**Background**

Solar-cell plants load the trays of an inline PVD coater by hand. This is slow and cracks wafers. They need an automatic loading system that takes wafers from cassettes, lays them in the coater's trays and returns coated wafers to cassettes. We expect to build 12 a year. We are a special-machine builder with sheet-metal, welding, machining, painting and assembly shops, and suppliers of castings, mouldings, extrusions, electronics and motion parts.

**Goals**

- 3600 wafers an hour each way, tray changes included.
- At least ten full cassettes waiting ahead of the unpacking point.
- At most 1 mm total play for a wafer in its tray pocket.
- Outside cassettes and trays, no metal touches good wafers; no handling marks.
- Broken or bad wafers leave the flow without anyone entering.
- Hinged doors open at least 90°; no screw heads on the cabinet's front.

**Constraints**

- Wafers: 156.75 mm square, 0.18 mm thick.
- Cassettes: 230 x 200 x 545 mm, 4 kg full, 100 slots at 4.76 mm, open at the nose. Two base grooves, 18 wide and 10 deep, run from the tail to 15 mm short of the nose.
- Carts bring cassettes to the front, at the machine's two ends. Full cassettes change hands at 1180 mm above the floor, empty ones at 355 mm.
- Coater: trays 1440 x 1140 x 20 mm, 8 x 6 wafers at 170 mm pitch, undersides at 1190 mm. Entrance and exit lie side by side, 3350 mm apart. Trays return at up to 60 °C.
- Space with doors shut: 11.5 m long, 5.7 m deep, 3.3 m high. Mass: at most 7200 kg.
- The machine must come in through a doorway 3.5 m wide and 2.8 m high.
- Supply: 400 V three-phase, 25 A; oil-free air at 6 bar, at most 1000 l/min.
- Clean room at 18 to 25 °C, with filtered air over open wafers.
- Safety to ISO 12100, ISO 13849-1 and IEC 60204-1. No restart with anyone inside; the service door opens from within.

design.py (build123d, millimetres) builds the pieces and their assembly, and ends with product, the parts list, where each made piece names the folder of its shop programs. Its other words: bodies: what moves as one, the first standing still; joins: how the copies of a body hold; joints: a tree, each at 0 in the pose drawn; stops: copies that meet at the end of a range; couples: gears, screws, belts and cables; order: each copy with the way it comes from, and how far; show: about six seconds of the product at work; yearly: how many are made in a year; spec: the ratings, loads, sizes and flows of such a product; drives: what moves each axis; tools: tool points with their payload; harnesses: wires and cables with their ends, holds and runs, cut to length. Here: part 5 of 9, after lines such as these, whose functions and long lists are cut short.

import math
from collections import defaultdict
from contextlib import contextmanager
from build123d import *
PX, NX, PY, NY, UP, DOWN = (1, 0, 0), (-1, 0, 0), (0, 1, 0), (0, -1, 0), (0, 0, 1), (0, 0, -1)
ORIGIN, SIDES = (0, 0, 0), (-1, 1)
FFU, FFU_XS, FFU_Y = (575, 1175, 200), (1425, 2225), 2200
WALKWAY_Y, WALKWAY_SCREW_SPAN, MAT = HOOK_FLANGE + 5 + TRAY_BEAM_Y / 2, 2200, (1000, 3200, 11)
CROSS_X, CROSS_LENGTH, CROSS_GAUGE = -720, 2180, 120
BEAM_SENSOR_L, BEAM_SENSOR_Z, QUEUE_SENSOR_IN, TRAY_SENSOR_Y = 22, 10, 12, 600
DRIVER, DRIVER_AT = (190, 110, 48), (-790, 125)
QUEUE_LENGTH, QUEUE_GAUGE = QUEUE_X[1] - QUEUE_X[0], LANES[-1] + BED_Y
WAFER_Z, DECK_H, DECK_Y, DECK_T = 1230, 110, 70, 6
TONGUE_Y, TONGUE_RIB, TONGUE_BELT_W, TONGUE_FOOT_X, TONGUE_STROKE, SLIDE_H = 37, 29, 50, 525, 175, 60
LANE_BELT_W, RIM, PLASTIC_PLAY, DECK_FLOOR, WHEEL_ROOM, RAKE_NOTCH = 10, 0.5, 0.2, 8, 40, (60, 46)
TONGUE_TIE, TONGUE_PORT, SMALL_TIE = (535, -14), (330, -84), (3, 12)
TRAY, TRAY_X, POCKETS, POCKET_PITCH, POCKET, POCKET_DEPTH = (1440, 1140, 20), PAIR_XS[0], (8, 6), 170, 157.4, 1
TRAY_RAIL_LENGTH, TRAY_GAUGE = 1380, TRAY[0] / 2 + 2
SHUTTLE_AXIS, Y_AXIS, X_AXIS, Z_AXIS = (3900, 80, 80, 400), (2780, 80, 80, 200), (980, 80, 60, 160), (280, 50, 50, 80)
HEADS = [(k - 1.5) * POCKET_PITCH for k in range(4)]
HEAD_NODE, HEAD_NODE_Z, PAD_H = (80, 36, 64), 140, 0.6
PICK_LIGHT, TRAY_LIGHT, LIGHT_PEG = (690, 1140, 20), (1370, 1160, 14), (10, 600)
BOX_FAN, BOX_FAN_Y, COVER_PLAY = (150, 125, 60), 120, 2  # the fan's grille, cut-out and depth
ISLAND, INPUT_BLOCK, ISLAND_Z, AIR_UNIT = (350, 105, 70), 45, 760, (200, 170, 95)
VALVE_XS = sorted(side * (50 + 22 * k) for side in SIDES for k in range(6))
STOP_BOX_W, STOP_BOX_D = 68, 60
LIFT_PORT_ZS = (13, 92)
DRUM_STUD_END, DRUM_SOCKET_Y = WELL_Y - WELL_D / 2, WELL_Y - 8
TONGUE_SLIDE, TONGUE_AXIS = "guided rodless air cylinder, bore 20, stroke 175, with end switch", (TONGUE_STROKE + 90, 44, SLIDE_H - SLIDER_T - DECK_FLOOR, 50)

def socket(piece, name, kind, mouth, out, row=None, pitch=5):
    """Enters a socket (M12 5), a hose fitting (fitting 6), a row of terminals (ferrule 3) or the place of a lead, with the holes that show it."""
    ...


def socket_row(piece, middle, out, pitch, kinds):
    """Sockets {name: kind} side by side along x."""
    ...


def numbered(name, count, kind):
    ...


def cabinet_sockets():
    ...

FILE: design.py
def field_sockets():
    servo = "M17 8"
    socket("Servo case", "line", servo, (48, 0, 110), DOWN)
    socket("Y axis", "line", servo, (-Y_AXIS[0] / 2 - 18, 0, Y_AXIS[2] + 190), DOWN)
    socket("X axis", "line", servo, (X_AXIS[0] / 2 + 170, 0, 31), PX)
    socket("Z axis", "line", servo, (Z_AXIS[0] / 2 + 150, 0, 25), PX)
    socket("Shuttle axis", "line", servo, (-SHUTTLE_AXIS[0] / 2 - 6, -225, 41), PX)
    for family, y in (("Platform", DRUM_SOCKET_Y), ("Tongue", TONGUE_Y), ("Lane", DECK_Y - 0.5), ("Cross", CROSS_GAUGE + 8), ("Queue", QUEUE_GAUGE + 8), ("Tray", TRAY_GAUGE + 8)):
        socket(family + " motor axle", "line", "lead" if family == "Tongue" else "M8 5", (0, y, 0), PY)
    for piece, kind, mouth, out in (
            ("Transfer motor", "M8 5", (-30, 18, 0), NX), ("Head motor", "lead", (0, -21, 30), NY), ("Optical sensor", "M8 3", (0, 22, -10), PY),
            ("Tower base", "lead", (0, 0, -18), DOWN), ("Wall lamp body", "lead", (0, 18, 0), PY), ("Coater socket", "lead", (0, 18, 0), PY),
            ("Isolator", "lead", (0, 18, 0), PY), ("Call button", "lead", (0, 42, 0), PY), ("Door switch", "M12 5", (0, 63, 0), PY), ("Stop guard", "M12 4", (0, 55, 0), PY),
            ("Touch screen", "RJ45", (0, 50, 0), PY), ("Camera", "RJ45", (22, 0, -40), PX), ("Fan filter unit", "M12 power 3", (0, FFU[1] / 2, 50 - FFU[2]), PY),
            ("Pick backlight", "M8 3", (PICK_LIGHT[0] / 2 - 30, 0, -PICK_LIGHT[2]), DOWN), ("Tray backlight", "M8 3", (0, 400, 0), DOWN),
            ("Stopper cylinder", "fitting 4", (0, 0, -58), DOWN), ("Clamp cylinder", "fitting 4", (0, -13, 8), UP),
            ("Head shaft", "fitting", (0, 0, 68), UP), ("Stop box", "M12 4", (0, -36, -STOP_BOX_W / 2), DOWN),
            ("Safety mat", "lead", (20 - MAT[0] / 2, 40 - MAT[1] / 2, MAT[2]), UP),
            ("Safety scanner", "M12 5", (0, -40, 45), UP), ("Seat sensor", "lead", (0, 3, 0), PY), ("Box fan", "lead", (0, 54, -BOX_FAN[2]), DOWN),
            ("Beam sensor", "M8 3", (0, BEAM_SENSOR_L, 0), PY), ("Pin cylinder", "M8 3", (-16, 0, 40), NX),
            ("Tongue slide", "M8 3", (TONGUE_PORT[0] - TONGUE_FOOT_X + TONGUE_STROKE / 2, -TONGUE_AXIS[1] / 2, TONGUE_PORT[1] + DECK_H - DECK_FLOOR + 11), NY)):
        socket(piece, "line", kind, mouth, out)
    socket("Earth stud", "line", "ring M8", (0, 0, 10), NY, UP)
    for name, side, z in zip("AB", SIDES, LIFT_PORT_ZS):
        socket("Lift cylinder", name, "fitting 4", (0, -30, z), NY)
        socket("Pin cylinder", name, "fitting 4", (16, 0, 26 + 14 * side), PX)
        socket("Rake slide", name, "fitting 4", (15 * side, 0, 0), DOWN)
        socket("Tongue slide", name, "fitting 6", (TONGUE_PORT[0] + 7 * side - TONGUE_FOOT_X + TONGUE_STROKE / 2, -TONGUE_AXIS[1] / 2, TONGUE_PORT[1] + DECK_H - DECK_FLOOR), NY)
    main, face = "Main valve island", -ISLAND[1] / 2
    for piece in ("Valve island", main):
        for k, (x, z) in enumerate(((x, z) for x in VALVE_XS for z in (20, 42)), 1):
            socket(piece, f"port {k}", "fitting 6", (x, face, z), NY)
        socket_row(piece, (12, face, 42), NY, 24, {"line": "M12 5", "air on": "fitting 8"})
    socket(main, "air", "fitting 12", (-24, face, 42), NY)
    socket(main, "heads", "fitting 8", (12, face, 18), NY)
    for k, (x, z) in enumerate(((side * (ISLAND[0] / 2 + x), z) for side in SIDES for x in (12, 32) for z in (20, 42)), 1):
        socket(main, f"input {k}", "M8 3", (x, face, z), NY)
    socket_row(main, (0, -face, 30), PY, 20, numbered("tongue", 4, "M8 3"))
    socket_row(main, (0, -face, 48), PY, 20, numbered("seat", 4, "M8 3"))
    w, deep, h = DRIVER
    socket_row("Roller driver", (0, deep / 2, 14), PY, 17, {**numbered("roller", 10, "M8 5"), "valves": "M12 5"})
    socket_row("Roller driver", (0, deep / 2, 34), PY, 15, {"door 1": "M12 5", **numbered("sensor", 8, "M8 3"), "queue head": "M8 3", "port": "M8 3", "door 2": "M12 5"})
    socket_row("Roller driver", (0, 0, h), UP, 28, {"24 V": "M12 power 4", "bus": "M12 5", "doors": "M12 8", "lower queue": "M8 5", "upper queue": "M8 5", "call": "M8 4"})
    w, deep, h = HEAD_NODE
    socket_row("Head node", (0, -deep / 2, h / 2), UP, 30, {"line": "M12 5", "air": "fitting 8"})
    socket_row("Head node", (0, -deep / 2, -h / 2), DOWN, 17, numbered("motor", 4, "M8 4"))
    for k, x in enumerate(HEADS, 1):
        socket("Head node", f"head {k}", "fitting 6", (math.copysign(w / 2, x), -deep / 2, 20 * (abs(x) > POCKET_PITCH)), PX if x > 0 else NX)
    socket_row("Air service unit", ORIGIN, PY, 80, {"unload air": "fitting 12", "load air": "fitting 12"})


cabinet_sockets()
field_sockets()

# ---------------------------------------------------------------- layout

PLACES, BODIES = defaultdict(list), {"frame": []}
JOINS, JOINTS, STOPS, COUPLES, DRIVES, TOOLS, HARNESSES, ORDER = [], [], [], [], [], [], [], []
STEPS = [ORDER]
FLAT, ALONG_Y, UPRIGHT, TURNED = (PX, UP), (PY, UP), (UP, NX), (NX, UP)  # where a piece's x and z point
FACING_LEFT, FACING_RIGHT, FACE_UP, FACE_DOWN = (NY, UP), (PY, UP), (PX, PY), (PX, NY)  # for panels


def numbers(vector):
    return tuple(round(v, 3) + 0.0 for v in vector)


def place_of(copy):
    piece, _, number = copy.rpartition("-")
    return PLACES[piece][int(number) - 1]
